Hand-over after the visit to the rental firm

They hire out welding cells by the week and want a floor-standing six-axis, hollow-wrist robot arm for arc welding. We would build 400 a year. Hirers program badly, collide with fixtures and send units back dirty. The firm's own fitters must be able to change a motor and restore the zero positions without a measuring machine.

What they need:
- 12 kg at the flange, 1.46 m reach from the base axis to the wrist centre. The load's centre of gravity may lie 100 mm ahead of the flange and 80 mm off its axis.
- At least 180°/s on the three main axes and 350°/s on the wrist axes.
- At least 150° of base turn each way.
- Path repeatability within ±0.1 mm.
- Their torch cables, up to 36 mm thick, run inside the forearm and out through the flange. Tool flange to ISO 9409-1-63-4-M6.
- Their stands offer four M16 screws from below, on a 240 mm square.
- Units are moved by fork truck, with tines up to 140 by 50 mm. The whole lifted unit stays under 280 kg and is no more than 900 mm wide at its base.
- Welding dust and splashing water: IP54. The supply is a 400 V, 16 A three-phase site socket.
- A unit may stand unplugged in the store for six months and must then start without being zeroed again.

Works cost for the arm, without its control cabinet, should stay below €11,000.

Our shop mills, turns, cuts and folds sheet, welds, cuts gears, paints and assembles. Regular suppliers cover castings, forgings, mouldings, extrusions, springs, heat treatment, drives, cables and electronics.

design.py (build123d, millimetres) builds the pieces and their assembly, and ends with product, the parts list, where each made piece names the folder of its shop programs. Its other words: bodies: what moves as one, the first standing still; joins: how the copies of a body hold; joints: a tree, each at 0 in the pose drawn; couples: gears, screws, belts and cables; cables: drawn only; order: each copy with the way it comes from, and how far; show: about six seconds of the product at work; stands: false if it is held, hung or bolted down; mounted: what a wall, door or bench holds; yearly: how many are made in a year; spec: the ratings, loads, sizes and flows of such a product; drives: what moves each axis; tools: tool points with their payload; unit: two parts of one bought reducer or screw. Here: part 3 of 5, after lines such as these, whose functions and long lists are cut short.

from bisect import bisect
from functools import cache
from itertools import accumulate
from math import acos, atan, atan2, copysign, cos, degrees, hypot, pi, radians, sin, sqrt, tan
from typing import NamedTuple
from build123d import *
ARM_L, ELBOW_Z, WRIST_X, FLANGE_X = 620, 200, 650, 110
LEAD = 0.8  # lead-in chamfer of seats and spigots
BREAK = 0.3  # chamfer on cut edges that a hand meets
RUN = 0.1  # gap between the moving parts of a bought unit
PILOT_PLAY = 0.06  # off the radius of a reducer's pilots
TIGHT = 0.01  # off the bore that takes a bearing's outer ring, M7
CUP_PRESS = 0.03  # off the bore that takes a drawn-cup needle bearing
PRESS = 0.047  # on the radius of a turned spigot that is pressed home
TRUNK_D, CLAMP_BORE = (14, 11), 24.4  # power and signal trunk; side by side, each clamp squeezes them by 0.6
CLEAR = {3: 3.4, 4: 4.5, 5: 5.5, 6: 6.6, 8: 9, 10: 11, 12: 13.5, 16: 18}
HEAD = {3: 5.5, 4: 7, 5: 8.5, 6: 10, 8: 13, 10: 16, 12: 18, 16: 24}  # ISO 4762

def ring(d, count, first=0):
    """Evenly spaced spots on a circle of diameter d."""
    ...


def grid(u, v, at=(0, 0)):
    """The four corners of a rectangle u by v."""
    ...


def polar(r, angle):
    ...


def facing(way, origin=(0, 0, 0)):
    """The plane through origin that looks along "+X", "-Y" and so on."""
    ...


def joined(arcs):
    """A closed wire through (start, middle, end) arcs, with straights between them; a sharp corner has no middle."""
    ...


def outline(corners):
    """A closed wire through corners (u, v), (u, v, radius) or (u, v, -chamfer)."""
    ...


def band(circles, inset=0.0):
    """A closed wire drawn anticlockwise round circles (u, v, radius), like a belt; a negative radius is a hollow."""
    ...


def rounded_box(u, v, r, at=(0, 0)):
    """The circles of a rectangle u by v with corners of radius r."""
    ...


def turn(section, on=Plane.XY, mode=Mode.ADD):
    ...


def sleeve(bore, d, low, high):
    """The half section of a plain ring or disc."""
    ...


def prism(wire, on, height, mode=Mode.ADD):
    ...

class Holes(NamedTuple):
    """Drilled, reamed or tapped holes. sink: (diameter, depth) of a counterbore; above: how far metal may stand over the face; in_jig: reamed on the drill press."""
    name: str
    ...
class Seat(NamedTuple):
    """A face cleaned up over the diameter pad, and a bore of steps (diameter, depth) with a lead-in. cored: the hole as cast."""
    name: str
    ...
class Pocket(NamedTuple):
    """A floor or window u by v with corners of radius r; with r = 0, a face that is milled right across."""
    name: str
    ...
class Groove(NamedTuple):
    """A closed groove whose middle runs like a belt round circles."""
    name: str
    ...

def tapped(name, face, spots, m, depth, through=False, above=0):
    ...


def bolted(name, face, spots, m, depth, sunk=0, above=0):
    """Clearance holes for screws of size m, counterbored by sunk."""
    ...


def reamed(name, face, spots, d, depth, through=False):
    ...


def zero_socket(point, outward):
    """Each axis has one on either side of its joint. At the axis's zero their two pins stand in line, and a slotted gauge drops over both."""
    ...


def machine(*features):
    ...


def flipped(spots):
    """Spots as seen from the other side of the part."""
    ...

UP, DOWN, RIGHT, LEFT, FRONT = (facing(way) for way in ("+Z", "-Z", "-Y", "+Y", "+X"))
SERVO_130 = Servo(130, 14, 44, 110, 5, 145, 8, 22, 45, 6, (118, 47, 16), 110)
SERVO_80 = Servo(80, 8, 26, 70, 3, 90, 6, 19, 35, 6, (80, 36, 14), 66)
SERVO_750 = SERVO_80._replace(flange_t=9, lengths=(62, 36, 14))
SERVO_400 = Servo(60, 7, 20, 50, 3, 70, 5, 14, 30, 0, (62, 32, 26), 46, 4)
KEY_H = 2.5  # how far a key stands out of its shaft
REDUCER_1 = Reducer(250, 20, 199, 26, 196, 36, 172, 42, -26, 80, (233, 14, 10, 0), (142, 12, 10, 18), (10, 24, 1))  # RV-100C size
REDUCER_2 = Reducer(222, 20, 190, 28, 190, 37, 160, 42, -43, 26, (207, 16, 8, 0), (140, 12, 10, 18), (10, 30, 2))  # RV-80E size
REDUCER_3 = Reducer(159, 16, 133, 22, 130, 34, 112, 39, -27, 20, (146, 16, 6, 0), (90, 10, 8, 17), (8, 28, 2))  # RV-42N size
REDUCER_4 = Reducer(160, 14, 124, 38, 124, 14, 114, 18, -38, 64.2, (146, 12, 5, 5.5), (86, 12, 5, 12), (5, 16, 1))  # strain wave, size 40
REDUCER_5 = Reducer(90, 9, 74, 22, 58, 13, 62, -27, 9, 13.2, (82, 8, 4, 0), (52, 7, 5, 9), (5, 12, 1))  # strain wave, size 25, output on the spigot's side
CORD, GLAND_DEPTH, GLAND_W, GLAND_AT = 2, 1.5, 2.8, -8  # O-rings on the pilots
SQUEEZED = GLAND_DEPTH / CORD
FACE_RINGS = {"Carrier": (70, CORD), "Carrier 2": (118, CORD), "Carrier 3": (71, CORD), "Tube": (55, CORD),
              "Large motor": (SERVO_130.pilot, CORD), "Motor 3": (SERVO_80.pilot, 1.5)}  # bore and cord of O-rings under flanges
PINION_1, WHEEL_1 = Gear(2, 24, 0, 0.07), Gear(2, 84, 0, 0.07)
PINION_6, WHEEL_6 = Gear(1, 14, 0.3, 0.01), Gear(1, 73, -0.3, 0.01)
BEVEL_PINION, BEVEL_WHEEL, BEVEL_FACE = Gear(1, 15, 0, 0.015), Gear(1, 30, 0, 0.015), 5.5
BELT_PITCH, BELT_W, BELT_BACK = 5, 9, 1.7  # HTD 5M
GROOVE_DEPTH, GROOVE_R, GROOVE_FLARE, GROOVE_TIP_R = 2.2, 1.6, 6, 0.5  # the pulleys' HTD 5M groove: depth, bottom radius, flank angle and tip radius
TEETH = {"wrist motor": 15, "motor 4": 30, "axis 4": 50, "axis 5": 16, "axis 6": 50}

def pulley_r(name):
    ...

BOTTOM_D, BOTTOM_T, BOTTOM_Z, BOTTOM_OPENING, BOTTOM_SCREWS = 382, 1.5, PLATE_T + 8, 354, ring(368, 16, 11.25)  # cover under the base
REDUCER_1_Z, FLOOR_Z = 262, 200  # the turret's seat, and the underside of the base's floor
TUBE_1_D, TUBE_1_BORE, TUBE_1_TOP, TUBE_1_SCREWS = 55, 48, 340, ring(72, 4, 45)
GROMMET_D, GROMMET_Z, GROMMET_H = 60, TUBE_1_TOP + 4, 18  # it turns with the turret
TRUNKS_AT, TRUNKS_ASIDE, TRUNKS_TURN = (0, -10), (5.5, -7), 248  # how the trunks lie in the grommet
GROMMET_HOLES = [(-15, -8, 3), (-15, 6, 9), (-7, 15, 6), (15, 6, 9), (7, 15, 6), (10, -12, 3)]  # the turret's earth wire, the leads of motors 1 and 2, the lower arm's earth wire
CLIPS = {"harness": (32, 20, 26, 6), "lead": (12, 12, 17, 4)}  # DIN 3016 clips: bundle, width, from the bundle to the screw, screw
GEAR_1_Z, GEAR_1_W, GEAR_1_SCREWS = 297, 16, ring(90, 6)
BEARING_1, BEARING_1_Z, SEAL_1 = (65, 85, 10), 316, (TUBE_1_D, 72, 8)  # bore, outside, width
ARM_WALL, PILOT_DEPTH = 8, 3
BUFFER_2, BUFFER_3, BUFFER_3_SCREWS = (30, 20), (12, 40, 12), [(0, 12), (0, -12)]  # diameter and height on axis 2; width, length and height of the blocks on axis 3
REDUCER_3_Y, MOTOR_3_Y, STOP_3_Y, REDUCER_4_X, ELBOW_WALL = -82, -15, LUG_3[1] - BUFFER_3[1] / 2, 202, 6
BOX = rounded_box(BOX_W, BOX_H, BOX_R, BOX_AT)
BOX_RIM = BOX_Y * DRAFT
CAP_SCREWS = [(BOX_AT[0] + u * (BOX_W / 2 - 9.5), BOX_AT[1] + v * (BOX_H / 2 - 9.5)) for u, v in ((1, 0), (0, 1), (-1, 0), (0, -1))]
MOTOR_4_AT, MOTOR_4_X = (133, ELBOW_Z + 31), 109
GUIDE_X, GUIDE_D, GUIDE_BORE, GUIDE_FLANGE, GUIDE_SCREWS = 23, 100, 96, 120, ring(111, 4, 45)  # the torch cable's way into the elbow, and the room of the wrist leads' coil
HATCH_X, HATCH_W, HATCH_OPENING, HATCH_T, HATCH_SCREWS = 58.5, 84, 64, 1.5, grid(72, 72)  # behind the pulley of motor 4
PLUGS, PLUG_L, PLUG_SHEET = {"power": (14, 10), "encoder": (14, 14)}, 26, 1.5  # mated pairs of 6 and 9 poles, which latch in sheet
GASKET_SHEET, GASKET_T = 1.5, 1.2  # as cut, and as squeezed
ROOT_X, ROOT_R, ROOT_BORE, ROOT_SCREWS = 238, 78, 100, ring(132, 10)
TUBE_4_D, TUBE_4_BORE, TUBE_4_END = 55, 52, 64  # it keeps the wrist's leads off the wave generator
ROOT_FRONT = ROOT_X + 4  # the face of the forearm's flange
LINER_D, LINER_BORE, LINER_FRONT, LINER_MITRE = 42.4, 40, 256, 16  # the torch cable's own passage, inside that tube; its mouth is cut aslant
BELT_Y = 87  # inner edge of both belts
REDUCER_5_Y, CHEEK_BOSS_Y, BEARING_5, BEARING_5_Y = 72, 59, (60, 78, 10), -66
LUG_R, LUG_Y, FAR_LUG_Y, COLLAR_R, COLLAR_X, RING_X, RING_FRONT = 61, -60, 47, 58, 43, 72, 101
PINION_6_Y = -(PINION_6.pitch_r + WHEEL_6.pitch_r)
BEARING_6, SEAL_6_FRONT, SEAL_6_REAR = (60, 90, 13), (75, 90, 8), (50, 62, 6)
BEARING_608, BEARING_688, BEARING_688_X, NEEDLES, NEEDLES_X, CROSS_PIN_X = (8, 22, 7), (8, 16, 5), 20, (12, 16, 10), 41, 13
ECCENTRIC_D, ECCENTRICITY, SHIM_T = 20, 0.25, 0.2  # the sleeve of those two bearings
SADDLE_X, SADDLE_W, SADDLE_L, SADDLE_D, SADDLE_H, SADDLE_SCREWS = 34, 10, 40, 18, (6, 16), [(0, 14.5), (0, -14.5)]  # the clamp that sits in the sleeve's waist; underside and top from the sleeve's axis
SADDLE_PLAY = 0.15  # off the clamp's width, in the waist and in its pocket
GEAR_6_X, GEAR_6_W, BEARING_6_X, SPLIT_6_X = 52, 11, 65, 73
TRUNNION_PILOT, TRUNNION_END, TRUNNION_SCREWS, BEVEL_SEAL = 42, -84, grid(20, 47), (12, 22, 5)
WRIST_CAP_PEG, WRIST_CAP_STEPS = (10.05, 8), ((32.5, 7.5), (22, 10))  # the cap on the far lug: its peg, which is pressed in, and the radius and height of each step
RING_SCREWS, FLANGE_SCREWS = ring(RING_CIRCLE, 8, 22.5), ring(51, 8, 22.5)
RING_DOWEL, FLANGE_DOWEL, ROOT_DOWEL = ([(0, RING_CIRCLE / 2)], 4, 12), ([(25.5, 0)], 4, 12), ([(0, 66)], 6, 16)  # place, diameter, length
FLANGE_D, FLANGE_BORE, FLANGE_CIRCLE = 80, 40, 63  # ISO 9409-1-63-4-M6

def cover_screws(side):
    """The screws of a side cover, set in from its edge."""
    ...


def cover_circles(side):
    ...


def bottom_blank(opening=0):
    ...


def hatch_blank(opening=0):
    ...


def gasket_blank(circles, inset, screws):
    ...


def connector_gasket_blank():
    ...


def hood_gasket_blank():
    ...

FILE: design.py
GASKETS = {"hood": hood_gasket_blank, "bottom": lambda: bottom_blank(BOTTOM_OPENING), "connector": connector_gasket_blank, "cap": lambda: gasket_blank(BOX, BOX_RIM, CAP_SCREWS), "hatch": lambda: hatch_blank(HATCH_OPENING),
           "right": lambda: gasket_blank(cover_circles(-1), 0, cover_screws(-1)), "left": lambda: gasket_blank(cover_circles(1), 0, flipped(cover_screws(1)))}


def gasket(name):
    with BuildPart() as sheet:
        extrude(GASKETS[name](), GASKET_SHEET)
    return sheet.part


def make_bottom_gasket():
    return gasket("bottom")


def make_connector_gasket():
    return gasket("connector")


def make_hatch_gasket():
    return gasket("hatch")


def make_hood_gasket():
    return gasket("hood")


def make_cap_gasket():
    return gasket("cap")


def make_right_gasket():
    return gasket("right")


def make_left_gasket():
    return gasket("left")


# ================================================================ turned pieces and gears: half sections (r, h) about their own Z
SLIP = 0.01  # off the radius of a spigot that slides into an H7 seat


def flank(gear, teeth, steps=4):
    """(radius, half angle) along an involute flank from root to tip, for a wheel of so many teeth."""
    m, pitch_r, pressure = gear.module, gear.module * teeth / 2, radians(20)
    base, root, tip = pitch_r * cos(pressure), pitch_r - m * (1.25 - gear.shift), pitch_r + m * (1 + gear.shift)
    half = (pi * m / 2 + 2 * gear.shift * m * tan(pressure) - gear.backlash) / (2 * pitch_r) + tan(pressure) - pressure
    radii = [max(base, root) + (tip - max(base, root)) * (k / steps) ** 1.5 for k in range(steps + 1)]
    return [(root, half)] * (root < base) + [(r, half - tan(acos(base / r)) + acos(base / r)) for r in radii]


def teeth_outline(gear):
    side, edges, step = flank(gear, gear.teeth), [], 2 * pi / gear.teeth
    at = lambda r, a: Vector(r * cos(a), r * sin(a))
    for k in range(gear.teeth):
        rising, falling = [at(r, k * step - a) for r, a in side], [at(r, k * step + a) for r, a in side[::-1]]
        edges += [Edge.make_line(*rising[:2])] * (len(side) > 5) + [Edge.make_spline(rising[-5:]), Edge.make_three_point_arc(rising[-1], at(gear.tip_r, k * step), falling[0]), Edge.make_spline(falling[:5])]
        edges += [Edge.make_line(*falling[-2:])] * (len(side) > 5) + [Edge.make_line(falling[-1], at(side[0][0], (k + 1) * step - side[0][1]))]
    return Wire(edges)


def cut_teeth(gear, low, high):
    gaps = Face(Wire.make_circle(gear.tip_r + 2), [teeth_outline(gear)])
    extrude(UP.offset(low) * gaps, high - low, dir=(0, 0, 1), mode=Mode.SUBTRACT)


def keyway(width, reach, low, high, mode=Mode.SUBTRACT):
    prism(outline(grid(reach, width, (reach / 2, 0))), UP.offset(low), high - low, mode)


def turned(section, *features):
    with BuildPart() as piece:
        turn(section)
        if features:
            machine(*features)
    return piece.part


TUBE_1_FLANGE = (84, 5)
TUBE_1 = [(TUBE_1_BORE / 2, -TUBE_1_FLANGE[1], -2), (TUBE_1_FLANGE[0] / 2, -TUBE_1_FLANGE[1], -0.5), (TUBE_1_FLANGE[0] / 2, 0), (TUBE_1_D / 2 - 2 * SLIP, 0),
          (TUBE_1_D / 2 - 2 * SLIP, TUBE_1_TOP - FLOOR_Z, -1.2), (TUBE_1_BORE / 2, TUBE_1_TOP - FLOOR_Z, -1.2)]
TUBE_1_HOLES = bolted("flange screws", DOWN.offset(TUBE_1_FLANGE[1]), TUBE_1_SCREWS, 5, TUBE_1_FLANGE[1])


def make_cable_tube_1():
    return turned(TUBE_1, TUBE_1_HOLES)


GEAR_1_PILOT, GEAR_1_BORE, GEAR_1_SEAT = 66, 58, BEARING_1_Z - GEAR_1_Z
CENTRE_GEAR = [(GEAR_1_PILOT / 2, 0, -0.5), (WHEEL_1.tip_r, 0), (WHEEL_1.tip_r, GEAR_1_W), (35, GEAR_1_W), (35, GEAR_1_SEAT), (BEARING_1[0] / 2, GEAR_1_SEAT),
               (BEARING_1[0] / 2, GEAR_1_SEAT + BEARING_1[2], -LEAD), (GEAR_1_BORE / 2, GEAR_1_SEAT + BEARING_1[2], -0.5), (GEAR_1_BORE / 2, 4), (GEAR_1_PILOT / 2, 4)]
GREASE_WAYS = Holes("grease ways", UP.offset(GEAR_1_W), ring(130, 3, 30), 9, GEAR_1_W, through=True)
LIGHTENING = Holes("lightening holes", UP.offset(GEAR_1_W), [spot for first in (0, 60, 90) for spot in ring(126, 3, first)], 22, GEAR_1_W, through=True)
CENTRE_GEAR_HOLES = bolted("screws", UP.offset(GEAR_1_W), GEAR_1_SCREWS, 5, GEAR_1_W, 6)


def make_centre_gear():
    with BuildPart() as gear:
        turn(CENTRE_GEAR)
        cut_teeth(WHEEL_1, 0, GEAR_1_W)
        machine(CENTRE_GEAR_HOLES, GREASE_WAYS, LIGHTENING)
    return gear.part


PINION_1_H = (8, 25, SERVO_130.shaft_l + 0.5)  # hub, teeth and end, from the motor's flange
PINION_1_BLANK = [(SERVO_130.shaft / 2, PINION_1_H[0], -0.5), (18, PINION_1_H[0], -LEAD), (18, PINION_1_H[1]), (PINION_1.tip_r, PINION_1_H[1]), (PINION_1.tip_r, PINION_1_H[2]), (SERVO_130.shaft / 2, PINION_1_H[2], -0.5)]


def make_pinion_1():
    with BuildPart() as pinion:
        turn(PINION_1_BLANK)
        cut_teeth(PINION_1, *PINION_1_H[1:])
        keyway(SERVO_130.key, SERVO_130.shaft / 2 + KEY_H + 0.3, PINION_1_H[0], PINION_1_H[2])
    return pinion.part


def groove_arcs(name):
    """Tip, bottom and tip arc of the belt's groove that lies on +X, anticlockwise round the pulley."""
    r = pulley_r(name)
    centre, along, across = Vector(r - GROOVE_DEPTH + GROOVE_R, 0), Vector(*polar(1, GROOVE_FLARE)), Vector(*polar(1, GROOVE_FLARE + 90))
    foot = centre + across * (GROOVE_R + GROOVE_TIP_R)
    corner = foot + along * (sqrt((r - GROOVE_TIP_R) ** 2 - foot.dot(across) ** 2) - foot.dot(along))  # centre of the tip's radius
    tip = [corner + out.normalized() * GROOVE_TIP_R for out in (-across, corner.normalized() - across, corner)]
    flank_foot = centre + across * GROOVE_R
    return [tuple(Vector(p.X, -p.Y) for p in tip[::-1]), (Vector(flank_foot.X, -flank_foot.Y), Vector(r - GROOVE_DEPTH, 0), flank_foot), tuple(tip)]


def grooves(name, low, high):
    r, step, arcs = pulley_r(name), 360 / TEETH[name], groove_arcs(name)
    land = (arcs[2][2], Vector(*polar(r, step / 2)), arcs[0][0].rotate(Axis.Z, step))
    teeth = joined([tuple(p.rotate(Axis.Z, k * step) for p in arc) for k in range(TEETH[name]) for arc in (*arcs, land)])
    extrude(UP.offset(low) * Face(Wire.make_circle(r + 2), [teeth]), high - low, dir=(0, 0, 1), mode=Mode.SUBTRACT)


def set_screws(r, bore, h, m, angle=0):
    return tapped("set screw", Plane((*polar(r, angle), h), x_dir=(0, 0, 1), z_dir=(*polar(1, angle), 0)), [(0, 0)], m, r - bore / 2 + 1, True)


PULLEY_H = (16.5, 18, 29)  # flange, teeth and end, from the motor's flange
PULLEY_MOTORS, PULLEY_HUB_R = {"wrist motor": SERVO_400, "motor 4": SERVO_750}, 17
MOTOR_4_SET_SCREW = set_screws(PULLEY_HUB_R, SERVO_750.shaft, 12.5, 5, 90)  # a quarter turn from the key
SLIT_W, CROSS_SLIT_W, PINCH_AT, PINCH_SEAT = 2.5, 1.2, (10.5, 9.7), 8  # clamp hub: slits, place of the screw, and its seat from the middle of the slit
PINCH_FACE = facing("+Y", (PINCH_AT[0], PINCH_SEAT, PINCH_AT[1]))
PINCH_HOLES = [bolted("clamp screw", PINCH_FACE, [(0, 0)], 4, PINCH_SEAT - SLIT_W / 2), tapped("clamp screw", PINCH_FACE.offset(-PINCH_SEAT - SLIT_W / 2), [(0, 0)], 4, 13, True)]
PINCH_NOTCH = [(4.5, PULLEY_HUB_R + 4), (4.5, PINCH_SEAT, 2), (PULLEY_HUB_R + 4, PINCH_SEAT), (PULLEY_HUB_R + 4, PULLEY_HUB_R + 4)]


def motor_pulley_blank(name):
    flange, teeth, end = PULLEY_H
    r, bore, hub = pulley_r(name), PULLEY_MOTORS[name].shaft / 2, PULLEY_MOTORS[name].shoulder
    rim = [(PULLEY_HUB_R, flange), (r + 3.2, flange), (r + 3.2, teeth)] if r + 3.2 > PULLEY_HUB_R else [(PULLEY_HUB_R, teeth)]
    return [(bore, hub, -0.4), (PULLEY_HUB_R, hub, -0.5), *rim, (r, teeth), (r, end, -0.3), (bore, end, -0.4)]


def make_wrist_motor_pulley():  # its slit hub grips the plain shaft with 8 N m, twice the motor's peak
    hub, jaws = SERVO_400.shoulder, PULLEY_H[0] - CROSS_SLIT_W
    with BuildPart() as pulley:
        turn(motor_pulley_blank("wrist motor"))
        grooves("wrist motor", *PULLEY_H[1:])
        prism(outline(grid(PULLEY_HUB_R + 1, 2 * PULLEY_HUB_R + 2, ((PULLEY_HUB_R + 1) / 2, 0))), UP.offset(jaws), CROSS_SLIT_W, Mode.SUBTRACT)
        keyway(SLIT_W, PULLEY_HUB_R + 1, hub, jaws)
        prism(outline(PINCH_NOTCH), UP.offset(hub), jaws - hub, Mode.SUBTRACT)
        machine(*PINCH_HOLES)
    return pulley.part


def make_motor_4_pulley():
    with BuildPart() as pulley:
        turn(motor_pulley_blank("motor 4"))
        grooves("motor 4", *PULLEY_H[1:])
        keyway(SERVO_750.key, SERVO_750.shaft / 2 + KEY_H + 0.3, SERVO_750.shoulder, PULLEY_H[2])
        machine(MOTOR_4_SET_SCREW)
    return pulley.part


SLEEVE_4_D, SLEEVE_4_X, SLEEVE_4_SCREWS, BELT_4_X = 72, 108, ring(64.5, 6), MOTOR_4_X - PULLEY_H[1] - 1 - BELT_W  # the hollow input shaft of reducer 4, tapped in its end

PULLEY_4_H = (BELT_4_X - 4, BELT_4_X - 1, BELT_4_X + BELT_W + 1, SLEEVE_4_X + 6)  # belt flange, teeth, hub and end along axis 4
PULLEY_4_BORE = TUBE_4_D + 2
PULLEY_4 = [(PULLEY_4_BORE / 2, PULLEY_4_H[1], -0.3), (pulley_r("axis 4"), PULLEY_4_H[1]), (pulley_r("axis 4"), PULLEY_4_H[3], -0.5),
            (SLEEVE_4_D / 2, PULLEY_4_H[3], -LEAD), (SLEEVE_4_D / 2, SLEEVE_4_X), (PULLEY_4_BORE / 2, SLEEVE_4_X)]
PULLEY_4_HOLES = bolted("screws", DOWN.offset(-PULLEY_4_H[1]), SLEEVE_4_SCREWS, 4, SLEEVE_4_X - PULLEY_4_H[1])


def make_axis_4_pulley():  # centred on the input shaft and bolted to its end, which holds 60 N m, five times the peak
    with BuildPart() as pulley:
        turn(PULLEY_4)
        grooves("axis 4", *PULLEY_4_H[1:3])
        machine(PULLEY_4_HOLES)
    return pulley.part


BELT_FLANGE = [(PULLEY_4_BORE / 2, PULLEY_4_H[0]), (pulley_r("axis 4") + 3, PULLEY_4_H[0], -0.3), (pulley_r("axis 4") + 3, PULLEY_4_H[1], -1), (PULLEY_4_BORE / 2, PULLEY_4_H[1], -0.4)]
BELT_FLANGE_HOLES = bolted("screws", DOWN.offset(-PULLEY_4_H[0]), SLEEVE_4_SCREWS, 4, PULLEY_4_H[1] - PULLEY_4_H[0])


def make_belt_flange():  # under the heads of the pulley's screws
    return turned(BELT_FLANGE, BELT_FLANGE_HOLES)


WRIST_PULLEY_H = (82, BELT_Y - 1.5, 97, BELT_Y + BELT_W + 0.5)  # nose of pulley 5, teeth, seat of the washer and flange, from the middle plane
WRIST_PULLEY_FLANGE = {"axis 5": 3, "axis 6": 1.5}
PULLEY_6_END = WRIST_PULLEY_H[3] + WRIST_PULLEY_FLANGE["axis 6"]
WEB_HOLES = Holes("holes in the web", UP.offset(PULLEY_6_END), ring(36, 3), 6.6, PULLEY_6_END - WRIST_PULLEY_H[1], through=True)
WRIST_SHAFTS, WRIST_KEY = {"axis 5": 10, "axis 6": BEARING_608[0]}, {"axis 5": (3, 1.2), "axis 6": (2, 0.8)}  # keys to DIN 6885: width, and how far they stand out


def wrist_pulley_blank(name):
    nose, teeth, floor, flange = WRIST_PULLEY_H
    r, bore, dish, end = pulley_r(name), WRIST_SHAFTS[name] / 2, 7.5, flange + WRIST_PULLEY_FLANGE[name]
    hub = [(bore, nose, -0.3), (bore + 2.2, nose), (bore + 2.2, teeth)] if name == "axis 5" else [(bore, teeth, -0.3)]
    return [*hub, (r, teeth, -0.3), (r, flange), (r + 3, flange), (r + 3, end), (dish, end, -0.3), (dish, floor), (bore, floor, -0.3)]


def wrist_pulley(name, *holes):
    with BuildPart() as pulley:
        turn(wrist_pulley_blank(name))
        grooves(name, WRIST_PULLEY_H[1], WRIST_PULLEY_H[3])
        keyway(WRIST_KEY[name][0], WRIST_SHAFTS[name] / 2 + WRIST_KEY[name][1] + 0.2, WRIST_PULLEY_H[0], WRIST_PULLEY_H[2])
        if holes:
            machine(*holes)
    return pulley.part


def make_axis_5_pulley():
    return wrist_pulley("axis 5")


def make_axis_6_pulley():
    return wrist_pulley("axis 6", WEB_HOLES)


OUTPUT_4_X, TUBE_4_COLLAR = REDUCER_4_X + REDUCER_4.output_h, (TUBE_4_D / 2 + 2, 2.5)
FOREARM_FLANGE = [(TUBE_4_D / 2, OUTPUT_4_X, -0.5), (REDUCER_4.output_d / 2, OUTPUT_4_X), (REDUCER_4.output_d / 2, OUTPUT_4_X - PILOT_DEPTH, -0.5), (ROOT_R, OUTPUT_4_X - PILOT_DEPTH, -1.5),
                  (ROOT_R, ROOT_X, -0.5), (ROOT_BORE / 2 - SLIP, ROOT_X), (ROOT_BORE / 2 - SLIP, ROOT_FRONT, -0.5), (TUBE_4_COLLAR[0] + 0.2, ROOT_FRONT),
                  (TUBE_4_COLLAR[0] + 0.2, ROOT_FRONT - TUBE_4_COLLAR[1]), (TUBE_4_D / 2, ROOT_FRONT - TUBE_4_COLLAR[1], -0.5)]
OUTPUT_4_HOLES = bolted("output screws 4", UP.offset(ROOT_FRONT), REDUCER_4.output_spots, 5, ROOT_FRONT - OUTPUT_4_X, 5.5)
ROOT_HOLES = bolted("root screws", DOWN.offset(PILOT_DEPTH - OUTPUT_4_X), ROOT_SCREWS, 6, ROOT_X - OUTPUT_4_X + PILOT_DEPTH, 7)
FLANGE_4_FRONT = [OUTPUT_4_HOLES, reamed("root dowel", UP.offset(ROOT_X), *ROOT_DOWEL[:2], ROOT_DOWEL[2] / 2 + 0.5)]
FLANGE_4_DOWEL = REDUCER_4.dowel_holes(DOWN.offset(-OUTPUT_4_X))
FLANGE_4_ZERO = zero_socket((0, ROOT_R, OUTPUT_4_X + 4), (0, 1, 0))


def make_forearm_flange():
    return turned(FOREARM_FLANGE, *FLANGE_4_FRONT, ROOT_HOLES, FLANGE_4_DOWEL, FLANGE_4_ZERO)


TUBE_4 = [(TUBE_4_BORE / 2, TUBE_4_END, -0.4), (TUBE_4_D / 2 - 0.1, TUBE_4_END, -0.4), (TUBE_4_D / 2 - 0.1, OUTPUT_4_X - 1), (TUBE_4_D / 2 + PRESS, OUTPUT_4_X + 1), (TUBE_4_D / 2 + PRESS, ROOT_FRONT - TUBE_4_COLLAR[1]),
          (TUBE_4_COLLAR[0], ROOT_FRONT - TUBE_4_COLLAR[1]), (TUBE_4_COLLAR[0], ROOT_FRONT - 0.1), (TUBE_4_BORE / 2, ROOT_FRONT - 0.1, -1)]  # pressed in


COIL_SCREW_X = TUBE_4_END + 4
TUBE_4_KEY_HOLE = Holes("hole for the coil disc's screw", facing("-X", (-TUBE_4_D / 2, 0, COIL_SCREW_X)), [(0, 0)], 4.1, 3, through=True)


def make_cable_tube_4():
    return turned(TUBE_4, TUBE_4_KEY_HOLE)


LINER_KEY_HOLE = TUBE_4_KEY_HOLE._replace(face=facing("-X", (-LINER_D / 2, 0, COIL_SCREW_X)))


def make_torch_liner():  # it goes in from behind after the leads and their plugs have passed the tube, and is bedded in the fork's collar with sealant
    slant = Plane((0, 0, LINER_FRONT), x_dir=(1, 0, 0), z_dir=(0, -sin(radians(LINER_MITRE)), cos(radians(LINER_MITRE))))
    with BuildPart() as liner:
        turn(sleeve(LINER_BORE, LINER_D, GUIDE_X, LINER_FRONT + 10))
        split(bisect_by=slant, keep=Keep.BOTTOM)
        chamfer(liner.edges().filter_by(GeomType.LINE, reverse=True), BREAK)
        machine(LINER_KEY_HOLE)
    return liner.part


COIL_FLOOR, COIL_END, COIL_HUB = GUIDE_X + 6, TUBE_4_END - 3, (LINER_BORE / 2 + 12, TUBE_4_END + 7.5)
COIL_DISC = [(LINER_D / 2 + 0.2, COIL_END, -0.5), (GUIDE_BORE / 2 - 0.5, COIL_END, -0.5), (GUIDE_BORE / 2 - 0.5, TUBE_4_END), (COIL_HUB[0], TUBE_4_END), (*COIL_HUB, -0.5),
             (TUBE_4_D / 2 - 0.07, COIL_HUB[1], -0.5), (TUBE_4_D / 2 - 0.07, TUBE_4_END), (LINER_D / 2 + 0.2, TUBE_4_END, -0.8)]
COIL_MOUTH = Pocket("mouth for the flat leads", facing("-Z", (0, 18, COIL_END)), 38, 14, 6, TUBE_4_END - COIL_END + 0.3, 0)
COIL_TAP = set_screws(COIL_HUB[0], TUBE_4_D, COIL_SCREW_X, 4, 180)  # its screw draws up on the hub, and keys into the tube and the liner


def make_coil_disc():  # on the tube's tail: it carries the inner end of the leads' coil, and walls it off from belt 4
    return turned(COIL_DISC, COIL_MOUTH, COIL_TAP)


REAR_GUIDE = [(LINER_BORE / 2, GUIDE_X - 3, -1.5), (GUIDE_FLANGE / 2, GUIDE_X - 3, -0.5), (GUIDE_FLANGE / 2, GUIDE_X), (GUIDE_D / 2 - 0.05, GUIDE_X), (GUIDE_D / 2 - 0.05, TUBE_4_END, -0.5),
              (GUIDE_BORE / 2, TUBE_4_END, -0.5), (GUIDE_BORE / 2, COIL_FLOOR), (LINER_D / 2 + 0.2, COIL_FLOOR, -0.8), (LINER_D / 2 + 0.2, GUIDE_X - 0.5), (LINER_BORE / 2, GUIDE_X - 0.5)]  # it laps the turning liner in a greased gap
GUIDE_SLOT = Pocket("slot for the wrist's leads", facing("+Y", (-28, GUIDE_D / 2, COIL_FLOOR + 26.5)), 30, 52, 4, 33, 0)  # open at the rim, so that the guide slides off the leads
GUIDE_HOLES = bolted("screws", DOWN.offset(3 - GUIDE_X), GUIDE_SCREWS, 4, 3)


def make_rear_guide():
    return turned(REAR_GUIDE, GUIDE_SLOT, GUIDE_HOLES)


GUARD_R, GUARD_T, GUARD_RIM, GUARD_REAR, GUARD_FRONT = 43.5, 2, REDUCER_4.spigot_d / 2 - 0.3, PULLEY_4_H[2] + 3, REDUCER_4_X - REDUCER_4.spigot_l
GUARD_LAND, GUARD_RELIEF = REDUCER_4.output_d / 2 + 1, 0.5  # only its rim bears on the reducer's case: the face stands back from the turning output
SHAFT_GUARD = [(GUARD_R, GUARD_REAR, -0.4), (GUARD_R + GUARD_T, GUARD_REAR, -0.4), (GUARD_R + GUARD_T, GUARD_FRONT - GUARD_T), (GUARD_RIM, GUARD_FRONT - GUARD_T), (GUARD_RIM, GUARD_FRONT),
               (GUARD_LAND, GUARD_FRONT), (GUARD_LAND, GUARD_FRONT - GUARD_RELIEF), (GUARD_R, GUARD_FRONT - GUARD_RELIEF, -0.4)]


def make_shaft_guard():  # it keeps the leads of motors 3 and 4 off the spinning hub; reducer 4 clamps its flange on three lugs
    return turned(SHAFT_GUARD)


TRUNNION_BEARINGS, TRUNNION_BORE, BEVEL_SEAL_AT = (61, 71), (BEARING_608[1] - TIGHT) / 2, -TRUNNION_END - 0.5 - BEVEL_SEAL[2]  # the seal shares the outer bearing's bore
TRUNNION = [(18, -LUG_Y - 3), (TRUNNION_PILOT / 2 - SLIP, -LUG_Y - 3, -0.5), (TRUNNION_PILOT / 2 - SLIP, -LUG_Y), (BEARING_5[0] / 2, -LUG_Y, -LEAD), (BEARING_5[0] / 2, BEARING_5[2] - BEARING_5_Y),
            (32.5, BEARING_5[2] - BEARING_5_Y), (32.5, -TRUNNION_END, -0.5), (TRUNNION_BORE, -TRUNNION_END, -0.4), (TRUNNION_BORE, TRUNNION_BEARINGS[1]), (9, TRUNNION_BEARINGS[1]),
            (9, TRUNNION_BEARINGS[0] + BEARING_608[2]), (TRUNNION_BORE, TRUNNION_BEARINGS[0] + BEARING_608[2]), (TRUNNION_BORE, TRUNNION_BEARINGS[0], -0.4), (18, TRUNNION_BEARINGS[0])]
TRUNNION_HOLES = bolted("trunnion screws", UP.offset(-TRUNNION_END), TRUNNION_SCREWS, 4, LUG_Y - TRUNNION_END, 7.5)


def make_trunnion():
    return turned(TRUNNION, TRUNNION_HOLES)


ECCENTRIC_END = NEEDLES_X + NEEDLES[2]
ECCENTRIC = [(0, BEARING_688_X), (ECCENTRIC_D / 2 - SLIP, BEARING_688_X, -0.3), (ECCENTRIC_D / 2 - SLIP, ECCENTRIC_END, -0.3), (0, ECCENTRIC_END)]
WAIST = sleeve(SADDLE_D, ECCENTRIC_D + 2, SADDLE_X - SADDLE_W / 2, SADDLE_X + SADDLE_W / 2)
ECCENTRIC_FACE = facing("-Z", (0, -ECCENTRICITY, BEARING_688_X))
ECCENTRIC_BORES = [Seat("seat of the ball bearing", ECCENTRIC_FACE, 0, ((BEARING_688[1] - TIGHT, BEARING_688[2] + SHIM_T),), above=0, lead=0.3),
                   Holes("way of the pinion", ECCENTRIC_FACE, [(0, 0)], NEEDLES[0] + 1, ECCENTRIC_END - BEARING_688_X, through=True),
                   Seat("seat of the needle bearing", facing("+Z", (0, -ECCENTRICITY, ECCENTRIC_END)), 0, ((NEEDLES[1] - CUP_PRESS, NEEDLES[2]),), above=0, lead=0.3)]
TOMMY_HOLE = Holes("pin hole", facing("-X", (-SADDLE_D / 2, 0, SADDLE_X)), [(0, 0)], 2.5, 1.2, in_jig=True)


def make_pinion_sleeve():  # an eccentric: a turn of 30 degrees moves the pinion 0.12 into its wheel
    with BuildPart() as eccentric:
        turn(ECCENTRIC)
        turn(WAIST, mode=Mode.SUBTRACT)
        machine(*ECCENTRIC_BORES, TOMMY_HOLE)
    return eccentric.part


SADDLE_HOLES = bolted("screws", UP.offset(SADDLE_H[1]), SADDLE_SCREWS, 4, SADDLE_H[1] - SADDLE_H[0], 4.2)._replace(sink=(7.5, 4.2))


def saddle_outline():
    with BuildSketch(FRONT) as saddle:
        add(Face(outline([(-SADDLE_L / 2, SADDLE_H[0]), (SADDLE_L / 2, SADDLE_H[0]), (SADDLE_L / 2, SADDLE_H[1]), (-SADDLE_L / 2, SADDLE_H[1])])))
        Circle(SADDLE_D / 2, mode=Mode.SUBTRACT)
    return saddle.sketch


def make_sleeve_clamp():  # the sleeve is pushed up to it, away from the bevels; its screws then press with 5 kN, which holds 900 N against their 200 and 9 N m against the mesh's 0.5
    with BuildPart() as saddle:
        extrude(saddle_outline(), (SADDLE_W - SADDLE_PLAY) / 2, both=True)
        machine(SADDLE_HOLES)
    return saddle.part


PINION_6_H = (7, BEARING_688_X + BEARING_688[2], GEAR_6_X - 0.5, GEAR_6_X + GEAR_6_W + 0.5)  # end, shoulder, teeth and end
PINION_6_NECK = (10, PINION_6_H[1] + 1.5)  # it bears on the ball bearing's inner ring alone
PINION_6_BLANK = [(0, PINION_6_H[0]), (4, PINION_6_H[0], -0.5), (4, PINION_6_H[1]), (PINION_6_NECK[0] / 2, PINION_6_H[1]), (PINION_6_NECK[0] / 2, PINION_6_NECK[1]), (NEEDLES[0] / 2, PINION_6_NECK[1], -0.5),
                  (NEEDLES[0] / 2, PINION_6_H[2]), (PINION_6.tip_r, PINION_6_H[2]), (PINION_6.tip_r, PINION_6_H[3]), (0, PINION_6_H[3])]


def cross_hole(r):
    return Holes("cross pin", facing("-X", (-r, 0, CROSS_PIN_X)), [(0, 0)], 3, 2 * r, through=True)


def make_wrist_pinion():
    with BuildPart() as pinion:
        turn(PINION_6_BLANK)
        cut_teeth(PINION_6, *PINION_6_H[2:])
        machine(cross_hole(BEARING_688[0] / 2))
    return pinion.part


NIP = 0.15  # ring and flange stand off by it, so that their screws clamp the bearing; an O-ring bridges it at the ring, and liquid gasket at the flange
OUTPUT_GEAR = [(FLANGE_BORE / 2, COLLAR_X - 1, -1.5), (SEAL_6_REAR[0] / 2, COLLAR_X - 1, -1), (SEAL_6_REAR[0] / 2, GEAR_6_X), (WHEEL_6.tip_r, GEAR_6_X), (WHEEL_6.tip_r, GEAR_6_X + GEAR_6_W), (34, GEAR_6_X + GEAR_6_W),
               (34, BEARING_6_X), (BEARING_6[0] / 2, BEARING_6_X), (BEARING_6[0] / 2, SPLIT_6_X, -0.5), (FLANGE_BORE / 2, SPLIT_6_X, -0.5)]
OUTPUT_GEAR_HOLES = [tapped("flange screws", UP.offset(SPLIT_6_X), FLANGE_SCREWS, 4, 9), reamed("dowel", UP.offset(SPLIT_6_X), *FLANGE_DOWEL[:2], FLANGE_DOWEL[2] / 2 + 0.5)]


def make_output_gear():
    with BuildPart() as gear:
        turn(OUTPUT_GEAR)
        cut_teeth(WHEEL_6, GEAR_6_X, GEAR_6_X + GEAR_6_W)
        machine(*OUTPUT_GEAR_HOLES)
    return gear.part


BEARING_6_FRONT = BEARING_6_X + BEARING_6[2]
OUTPUT_RING = [(BEARING_6[1] / 2, RING_X + NIP, -0.5), (COLLAR_R, RING_X + NIP, -0.3), (COLLAR_R, RING_FRONT, -2), (SEAL_6_FRONT[1] / 2, RING_FRONT, -LEAD), (SEAL_6_FRONT[1] / 2, RING_FRONT - SEAL_6_FRONT[2]),
               (40.5, RING_FRONT - SEAL_6_FRONT[2]), (40.5, BEARING_6_FRONT), (BEARING_6[1] / 2, BEARING_6_FRONT)]
RING_HOLES = bolted("ring screws", UP.offset(RING_FRONT), RING_SCREWS, 4, RING_FRONT - RING_X, 1.5)
RING_BACK, RING_CORD = DOWN.offset(-RING_X - NIP), 1.5
RING_GROOVE = Groove("groove of the O-ring", RING_BACK, [(0, 0, 48), (-51.5, 16.5, -5), (PINION_6_Y, 0, 12), (-51.5, -16.5, -5)], 2, 1)  # inside the screws, and round the pinion's pocket
RING_DOWEL_HOLE = reamed("dowel", RING_BACK, flipped(RING_DOWEL[0]), RING_DOWEL[1], RING_DOWEL[2] / 2 + 0.5)
RING_ZERO = zero_socket((COLLAR_R, 0, RING_FRONT - 10), (1, 0, 0))


def make_output_ring():  # the crossed roller lies half in it and half in the body, and is its spigot; a dowel clocks it
    return turned(OUTPUT_RING, RING_HOLES, RING_GROOVE, RING_DOWEL_HOLE, RING_ZERO)


WRIST_CAP = [(0, -WRIST_CAP_PEG[1]), (WRIST_CAP_PEG[0] / 2, -WRIST_CAP_PEG[1], -LEAD), (WRIST_CAP_PEG[0] / 2, 0), (WRIST_CAP_STEPS[0][0], 0), (*WRIST_CAP_STEPS[0], -1),
             (WRIST_CAP_STEPS[1][0], WRIST_CAP_STEPS[0][1]), (*WRIST_CAP_STEPS[1], -1), (0, WRIST_CAP_STEPS[1][1])]
WRIST_CAP_GROOVE = Groove("room for the screws' heads", DOWN, [(0, 0, REDUCER_5.output_screws[0] / 2)], 10, 5.5)


def make_wrist_cap():  # it covers the screws of reducer 5, so that the torch's cable slides on a smooth face
    return turned(WRIST_CAP, WRIST_CAP_GROOVE)


TOOL_FLANGE = [(FLANGE_BORE / 2, SPLIT_6_X + NIP, -0.5), (BEARING_6[0] / 2, SPLIT_6_X + NIP, -0.5), (BEARING_6[0] / 2, BEARING_6_FRONT), (34, BEARING_6_FRONT), (34, BEARING_6_FRONT + 2),
               (SEAL_6_FRONT[0] / 2, BEARING_6_FRONT + 2, -1), (SEAL_6_FRONT[0] / 2, RING_FRONT + 1),
               (FLANGE_D / 2, RING_FRONT + 1, -0.5), (FLANGE_D / 2, FLANGE_X, -1), (FLANGE_BORE / 2, FLANGE_X, -1)]
FLANGE_FACE = UP.offset(FLANGE_X)
FLANGE_HOLES = [bolted("flange screws", FLANGE_FACE, FLANGE_SCREWS, 4, FLANGE_X - SPLIT_6_X, 5), tapped("torch screws", FLANGE_FACE, ring(FLANGE_CIRCLE, 4, 45), 6, 10),
                Holes("dowel", FLANGE_FACE, [(0, FLANGE_CIRCLE / 2)], 6, 8, "ream")]
FLANGE_PINS = [reamed("dowel to the gear", DOWN.offset(-SPLIT_6_X - NIP), *FLANGE_DOWEL[:2], FLANGE_DOWEL[2] / 2 + 0.5)._replace(in_jig=True), zero_socket((FLANGE_D / 2, 0, FLANGE_X - 4.2), (1, 0, 0))]


def make_tool_flange():
    return turned(TOOL_FLANGE, *FLANGE_HOLES, *FLANGE_PINS)


# ================================================================ bought units
def servo_section(s, ribbed):
    """The square body with its corner notches, and the ribs of the large frame."""
    half = s.frame / 2
    ribs = [p for v in (-35, -28, -21, 21, 28, 35) for p in ((half, v - 1.5), (half - 2, v - 1.5), (half - 2, v + 1.5), (half, v + 1.5))] if ribbed else []
    side = [(half, -s.notch, -1.5), *ribs, (half, s.notch, -1.5), (s.notch, s.notch)]
    return outline([(u * cos(a) - v * sin(a), u * sin(a) + v * cos(a), *c) for a in (0, pi / 2, pi, -pi / 2) for u, v, *c in side])


def rotor_section(s, gap=0):
    """Shaft, magnets, brake disc and encoder disc; with a gap, the room they run in."""
    stator, brake, encoder = s.lengths
    neck, drum, disc = s.shaft / 2 + 1.5 + gap, 0.24 * s.frame + gap, -stator - brake / 2
    steps = [(-stator - brake - encoder / 2 - gap, 0.14 * s.frame + gap), (-stator - brake - encoder / 2 + 2 + gap, s.shaft / 4 + gap), (disc - 3 - gap, drum), (disc + 3 + gap, neck),
             (-stator + 10 - gap, drum), (-s.flange_t - 6 + gap, neck)]
    points = [(0, steps[0][0])]
    for (h, r), (top, _) in zip(steps, steps[1:] + [(s.shoulder, 0)]):
        points += [(r, h), (r, top)]
    return points + ([(0, points[-1][1])] if gap else [(s.shaft / 2, points[-1][1]), (s.shaft / 2, s.shaft_l, -0.5), (0, s.shaft_l)])


def shaft_end_hole(s):
    return tapped("end screw", UP.offset(s.shaft_l), [(0, 0)], 6, 18)


@cache
def servo(s):
    """Stator, rotor, brake and encoder of an AC servo; its flange at z = 0 and its shaft along +Z."""
    stator_l, brake_l, encoder_l = s.lengths
    with BuildPart() as stator:
        prism(outline([(*c, -s.frame / 14) for c in grid(s.frame, s.frame)]), UP.offset(-s.flange_t), s.flange_t)
        prism(servo_section(s, s.frame > 100), UP.offset(-stator_l), stator_l - s.flange_t)
        turn([(0, 0), (s.pilot / 2 - 2 * SLIP, 0), (s.pilot / 2 - 2 * SLIP, s.pilot_h, -0.5), (0, s.pilot_h)])
        machine(bolted("flange screws", UP, s.spots, s.screw, s.flange_t))
        turn(rotor_section(s, RUN), mode=Mode.SUBTRACT)
    with BuildPart() as brake:
        prism(servo_section(s, s.frame > 100), UP.offset(-stator_l - brake_l), brake_l)
        for u, v, h in s.sockets:  # keyed sockets of the power and encoder leads
            turn([(0, s.frame / 2 - 3), (s.frame / 9, s.frame / 2 - 3), (s.frame / 9, v, -1), (0, v)], facing("+Y", (u, 0, h)))
        turn(rotor_section(s, RUN), mode=Mode.SUBTRACT)
    with BuildPart() as encoder:
        turn([(0, -stator_l - brake_l), (s.cap / 2, -stator_l - brake_l), (s.cap / 2 - 1, -sum(s.lengths), 4), (0, -sum(s.lengths))])
        turn(rotor_section(s, RUN), mode=Mode.SUBTRACT)
    with BuildPart() as rotor:
        turn(rotor_section(s))
        if s.key:
            keyway(s.key, s.shaft / 2 + KEY_H, 11, s.shaft_l - 3, Mode.ADD)
            machine(shaft_end_hole(s))
    return stator.part, rotor.part, brake.part, encoder.part


@cache
def reducer(r, sealed=True):
    """Case and output of a reducer; its main bearing is the collar between them."""
    inner, spigot, (low, high) = r.output_d / 2 - PILOT_PLAY, r.spigot_d / 2 - PILOT_PLAY, sorted((r.back_h, r.output_h))
    top = min(r.nose_h, high) if r.nose_d > r.output_d else r.flange_t
    floor = r.spigot_d / 2 - GLAND_DEPTH
    groove = [(radius, GLAND_AT + h * GLAND_W / 2) for radius, h in ((spigot, -1), (floor, -1), (floor, 1), (spigot, 1))] * sealed
    nose = [(r.nose_d / 2, r.flange_t), (r.nose_d / 2, top, -1)] * (top > r.flange_t)
    collar = lambda gap: [(inner + gap, 1 - gap), (inner + 3 + gap, 1 - gap), (inner + 3 + gap, r.flange_t - 2 + gap), (inner + gap, r.flange_t - 2 + gap)]
    with BuildPart() as case:
        turn([(inner + RUN, -r.spigot_l), (spigot, -r.spigot_l, -LEAD), *groove, (spigot, 0), (r.flange_d / 2, 0), (r.flange_d / 2, r.flange_t, -LEAD), *nose, (inner + RUN, top), *collar(RUN)[::-1]])
        machine(r.case_holes)
    with BuildPart() as output:
        turn([(0, low), (inner, low, -0.5), *collar(0), (inner, high, -0.5), (0, high)])
        turn(INPUTS[r](RUN), mode=Mode.SUBTRACT)
        machine(output_holes(r), r.dowel_holes(output_holes(r).face))
    return case.part, output.part


def output_holes(r):
    return r.output_holes._replace(face=DOWN.offset(-r.output_h)) if r.output_h < 0 else r.output_holes


def hollow_input(bore, d, end, inner_end, top, gap):
    """A hollow input shaft with the collar of its bearings; with a gap, the room in the reducer's output."""
    inside = [(bore / 2, inner_end + gap), (bore / 2, top), (0, top), (0, end)] if gap else [(bore / 2, inner_end), (bore / 2, end)]
    return [(d / 2 + gap, end), (d / 2 + gap, -12 - gap), (d / 2 + 4 + gap, -12 - gap), (d / 2 + 4 + gap, -4 + gap), (d / 2 + gap, -4 + gap), (d / 2 + gap, inner_end + gap), *inside]


INPUT_5_END = WRIST_PULLEY_H[2] - 0.5 - REDUCER_5_Y
INPUTS = {
    REDUCER_1: lambda gap: hollow_input(GEAR_1_BORE, 80, REDUCER_1_Z - GEAR_1_Z, 20, REDUCER_1.output_h, gap),
    REDUCER_2: lambda gap: sleeve(0, REDUCER_2.bore, REDUCER_2.back_h, REDUCER_2.output_h),
    REDUCER_3: lambda gap: sleeve(0, REDUCER_3.bore, REDUCER_3.back_h, REDUCER_3.output_h),
    REDUCER_4: lambda gap: hollow_input(PULLEY_4_BORE, SLEEVE_4_D, SLEEVE_4_X - REDUCER_4_X, 2, REDUCER_4.output_h, gap),
    REDUCER_5: lambda gap: [(0, -4 - gap), (18 + gap, -4 - gap), (18 + gap, 3 + gap), (6.5 + gap, 3 + gap), (6.5 + gap, 10), (5, 10), (5, INPUT_5_END), (0, INPUT_5_END)],
}
INPUT_1_HOLES = tapped("centre gear screws", DOWN.offset(GEAR_1_Z - REDUCER_1_Z), GEAR_1_SCREWS, 5, 8, True)
INPUT_4_HOLES = tapped("pulley screws", DOWN.offset(REDUCER_4_X - SLEEVE_4_X), SLEEVE_4_SCREWS, 4, 11)
INPUT_5_HOLE = tapped("end screw", UP.offset(INPUT_5_END), [(0, 0)], 3, 10)


def make_reducer_1_input():
    face = REDUCER_1_Z - GEAR_1_Z
    with BuildPart() as shaft:
        turn(INPUTS[REDUCER_1](0))
        turn([(GEAR_1_BORE / 2, face - 3), (GEAR_1_PILOT / 2, face - 3, -0.5), (GEAR_1_PILOT / 2, face), (52, face), (52, face + 8), (GEAR_1_BORE / 2, face + 8)])
        machine(INPUT_1_HOLES)
    return shaft.part


def make_reducer_4_input():
    with BuildPart() as shaft:
        turn(INPUTS[REDUCER_4](0))
        machine(INPUT_4_HOLES)
    return shaft.part


def make_reducer_5_input():
    with BuildPart() as shaft:
        turn(INPUTS[REDUCER_5](0))
        keyway(WRIST_KEY["axis 5"][0], 5 + WRIST_KEY["axis 5"][1], 11, INPUT_5_END - 1, Mode.ADD)
        machine(INPUT_5_HOLE)
    return shaft.part


INPUT_GEAR_TIP = {SERVO_130: (24, 22), SERVO_80: (18, 18)}  # diameter, and length past the motor's shaft


def input_gear(s):
    """The sun pinion that comes with a cycloidal reducer, keyed on the motor's shaft."""
    d, length = INPUT_GEAR_TIP[s]
    with BuildPart() as gear:
        turn([(s.shaft / 2, 8), (s.shaft / 2 + 6, 8, -1), (s.shaft / 2 + 6, s.shaft_l + 3.5, -1), (d / 2, s.shaft_l + 3.5), (d / 2, s.shaft_l + length, -1), (5.5, s.shaft_l + length),
              (5.5, s.shaft_l + 11), (3.3, s.shaft_l + 11), (3.3, s.shaft_l + 0.5), (s.shaft / 2, s.shaft_l + 0.5)])
        keyway(s.key, s.shaft / 2 + KEY_H + 0.3, 8, s.shaft_l - 1)
    return gear.part


def bevel_teeth(gear, mate):
    """Straight bevel teeth on their root cone, with the apex at the origin."""
    cone, length = atan(gear.teeth / mate.teeth), hypot(gear.pitch_r, mate.pitch_r)
    along, across = Vector(sin(cone), 0, cos(cone)), Vector(cos(cone), 0, -sin(cone))
    back_r, side = gear.pitch_r / cos(cone), flank(gear, gear.teeth / cos(cone), 3)
    side = [(side[0][0] - 0.5, side[0][1]), *side]
    heel = [along * length + across * (r * cos(a) - back_r) + Vector(0, way * r * sin(a), 0) for way in (1, -1) for r, a in side[::way]]
    toe = (length - BEVEL_FACE) / length
    tooth = Solid.make_loft([Wire.make_polygon([p * k for p in heel]) for k in (toe, 1)], True)
    root = along * length - across * 1.25 * gear.module
    return tooth, [(p.X, p.Z) for p in (root * (toe - 0.01), root * 1.01)]


BEVEL_SHAFT_END = WRIST_PULLEY_H[2] - 0.5 + PINION_6_Y
BEVEL_PINION_HOLE = tapped("end screw", UP.offset(BEVEL_SHAFT_END), [(0, 0)], 3, 10)
BEVEL_HUB = 7


def make_bevel_key():
    width, height = WRIST_KEY["axis 6"]
    with BuildPart() as key:
        prism(outline(grid(width, width, (4 + height - width / 2, 0))), UP.offset(BEVEL_SHAFT_END - 10.5), 10)
    return key.part


def make_bevel_pinion():
    tooth, (toe, heel) = bevel_teeth(BEVEL_PINION, BEVEL_WHEEL)
    shoulder = TRUNNION_BEARINGS[0] - SHIM_T + PINION_6_Y
    with BuildPart() as pinion:
        turn([(0, toe[1]), toe, heel, (6, heel[1] + 0.5), (6, shoulder), (4, shoulder), (4, BEVEL_SHAFT_END), (0, BEVEL_SHAFT_END)])
        with PolarLocations(0, BEVEL_PINION.teeth):
            add(tooth)
        add(make_bevel_key(), mode=Mode.SUBTRACT)
        machine(BEVEL_PINION_HOLE)
    return pinion.part


def make_bevel_wheel():
    tooth, (toe, heel) = bevel_teeth(BEVEL_WHEEL, BEVEL_PINION)
    with BuildPart() as wheel:
        turn([(4, toe[1] + 1), (toe[0] - 0.5, toe[1] + 1), toe, heel, (heel[0] - 0.6, 10), (BEVEL_HUB, 10), (BEVEL_HUB, 16), (5.2, 16), (5.2, BEARING_688_X), (4, BEARING_688_X)])
        with PolarLocations(0, BEVEL_WHEEL.teeth):
            add(tooth)
        machine(cross_hole(BEVEL_HUB))
    return wheel.part


def belt(first, second, offset):
    """A toothed belt round two pulleys, drawn by its back; the first at the origin, the second at offset."""
    circles = [(0, 0, pulley_r(first)), (*offset, pulley_r(second))]
    with BuildPart() as loop:
        prism(band(circles, -BELT_BACK), UP, BELT_W)
        prism(band(circles), UP, BELT_W, Mode.SUBTRACT)
    return loop.part


@cache
def bearing(bore, d, width):
    """Inner and outer ring."""
    parting = bore + 0.32 * (d - bore)
    return (turned([(bore / 2, 0, -0.4), (parting / 2, 0), (parting / 2, width), (bore / 2, width, -0.4)]),
            turned([(parting / 2 + 0.02, 0), (d / 2, 0, -0.4), (d / 2, width, -0.4), (parting / 2 + 0.02, width)]))


def lip_seal(shaft, d, width):
    r = shaft / 2
    return turned([(d / 2, 0), (d / 2, width), (d / 2 - 1.5, width), (d / 2 - 1.5, 1.5), (r + 2.6, 1.5), (r + 2, width - 1.5), (r - 0.2, width - 2), (r + 1, 0)])


def o_ring(r):
    with BuildPart() as seal:
        Torus(r.spigot_d / 2 - GLAND_DEPTH + CORD / 2, CORD / 2)
    return seal.part


def face_ring(name):
    """In its recess under a flange at z = 0."""
    bore, cord = FACE_RINGS[name]
    with BuildPart() as seal:
        Torus((bore + cord) / 2, cord / 2)
    return Pos(0, 0, SQUEEZED * cord / 2) * seal.part


def make_wrist_o_ring():
    """As it lies in the output ring's groove."""
    path = RING_GROOVE.path()
    with BuildPart() as seal:
        with BuildSketch(Plane(path @ 0, z_dir=path % 0)):
            Circle(RING_CORD / 2)
        sweep(path=path)
    return seal.part


def hex_socket(across, top, depth):
    with BuildSketch(UP.offset(top - depth)) as socket:
        RegularPolygon(across / 2, 6, major_radius=False)
    extrude(socket.sketch, depth, mode=Mode.SUBTRACT)


HEX = {3: 2.5, 4: 3, 5: 4, 6: 5, 8: 6, 10: 8, 12: 10, 16: 14}


@cache
def screw(m, length):
    with BuildPart() as bolt:
        turn([(0, -length), (m / 2, -length, -min(0.12 * m, 0.6)), (m / 2, 0), (HEAD[m] / 2, 0), (HEAD[m] / 2, m, -0.09 * m), (0, m)])
        hex_socket(HEX[m], m, 0.55 * m)
    return bolt.part


def set_screw(m, length):
    with BuildPart() as grub:
        turn([(0, -length), (m / 2, -length, -0.12 * m), (m / 2, 0), (0, 0)])
        hex_socket(m / 2, 0, 0.39 * length)
    return grub.part


def plug(m):
    with BuildPart() as stopper:
        turn([(0, -8), (m / 2, -8, -0.5), (m / 2, 0), (m / 2 + 2, 0), (m / 2 + 2, 3, -0.5), (0, 3)])
        hex_socket(m / 2, 3, 5)
    return stopper.part


def blanking_plug(d):
    return turned([(0, -6), (d / 2 + 0.2, -6, -0.8), (d / 2 + 0.2, 0), (d / 2 + 1.5, 0), (d / 2 + 1.5, 1.5, -0.8), (0, 1.5)])


def washer(bore, d, t):
    return turned(sleeve(bore, d, 0, t))


def dowel(d, length):
    return turned([(0, 0), (d / 2, 0, -0.6), (d / 2, length, -0.6), (0, length)])


def stud(m, length):
    return turned([(0, 0), (m / 2, 0), (m / 2, length, -0.45), (0, length)])


def nut(m, across, height):
    with BuildPart() as hexagon:
        with BuildSketch():
            RegularPolygon(across / 2, 6, major_radius=False)
            Circle(m / 2, mode=Mode.SUBTRACT)
        extrude(amount=height)
    return hexagon.part


def make_shoulder_buffer():
    d, height = BUFFER_2
    return turned([(0, -11), (4, -11), (4, 0), (d / 2, 0), (d / 2, height, 3), (0, height)])


BUFFER_BORES = Holes("screws", UP.offset(BUFFER_3[2]), BUFFER_3_SCREWS, CLEAR[4], BUFFER_3[2], through=True, sink=(7.5, BUFFER_3[2] - 2))

def make_stop_buffer():
    with BuildPart() as block:
        prism(band(rounded_box(*BUFFER_3[:2], 1.5)), UP, BUFFER_3[2])
        machine(BUFFER_BORES)
    return block.part


TRUNK_HOLES = [(*(a + b for a, b in zip(TRUNKS_AT, polar(aside, TRUNKS_TURN))), d + 0.1) for aside, d in zip(TRUNKS_ASIDE, TRUNK_D)]


def make_harness_grommet():
    with BuildPart() as grommet:
        turn([(0, 0), (GROMMET_D / 2 + 0.3, 0, -1), (GROMMET_D / 2 + 0.3, GROMMET_H, -1), (0, GROMMET_H)])
        machine(*(Holes("cable way", UP.offset(GROMMET_H), [(x, y)], d, GROMMET_H, through=True) for x, y, d in GROMMET_HOLES + TRUNK_HOLES))
    return grommet.part


CLIP_T, CLIP_WALL = 2, 2.5


def clip(name):
    """Its tab lies on z = 0 with the screw at the origin; the bundle runs along Y, at clip_centre."""
    d, width, reach, m = CLIPS[name]
    with BuildPart() as band_clip:
        turn(sleeve(d, d + 2 * CLIP_WALL, -width / 2, width / 2), facing("+Y", clip_centre(name)))
        prism(outline([(-m - 1, -width / 2, m), (reach, -width / 2), (reach, width / 2), (-m - 1, width / 2, m)]), UP, CLIP_T)
        machine(bolted("screw", UP.offset(CLIP_T), [(0, 0)], m, CLIP_T))
    return band_clip.part


def clip_centre(name):
    d, _, reach, _ = CLIPS[name]
    return (reach, 0, d / 2 + CLIP_T) if name == "harness" else (reach, 0, -d / 2)


def plug_pair(kind):
    """Cap and plug, mated, through a sheet from z = 0 to its thickness."""
    u, v = PLUGS[kind]
    with BuildPart() as pair:
        prism(outline(grid(u - 0.2, v - 0.2)), UP.offset((PLUG_SHEET - PLUG_L) / 2), PLUG_L)
        prism(outline(grid(u + 3, 4)), UP.offset(PLUG_SHEET), 2)  # its stops, and the latches behind the sheet
        prism(outline([(-u / 2 - 0.5, 0), (1 - u / 2, -8), (u / 2 - 1, -8), (u / 2 + 0.5, 0)]), RIGHT.offset(-2), 4)
    return pair.part


LUG_T, LUG_L, LUG_BARREL, LOCK_T = 0.8, 17, 5, 0.6


def make_earth_lug():
    with BuildPart() as lug:
        prism(band([(0, 0, 4), (-10, 0, 1.5)]), UP, LUG_T)
        turn(sleeve(3, LUG_BARREL, 9, LUG_L), facing("-X", (0, 0, LUG_BARREL / 2)))
        turn(sleeve(0, 4.3, 0, LUG_T), mode=Mode.SUBTRACT)
    return lug.part


GLAND_L, MOTOR_LEADS = 22, (7, 6)  # power and encoder lead of motors 3 and 4
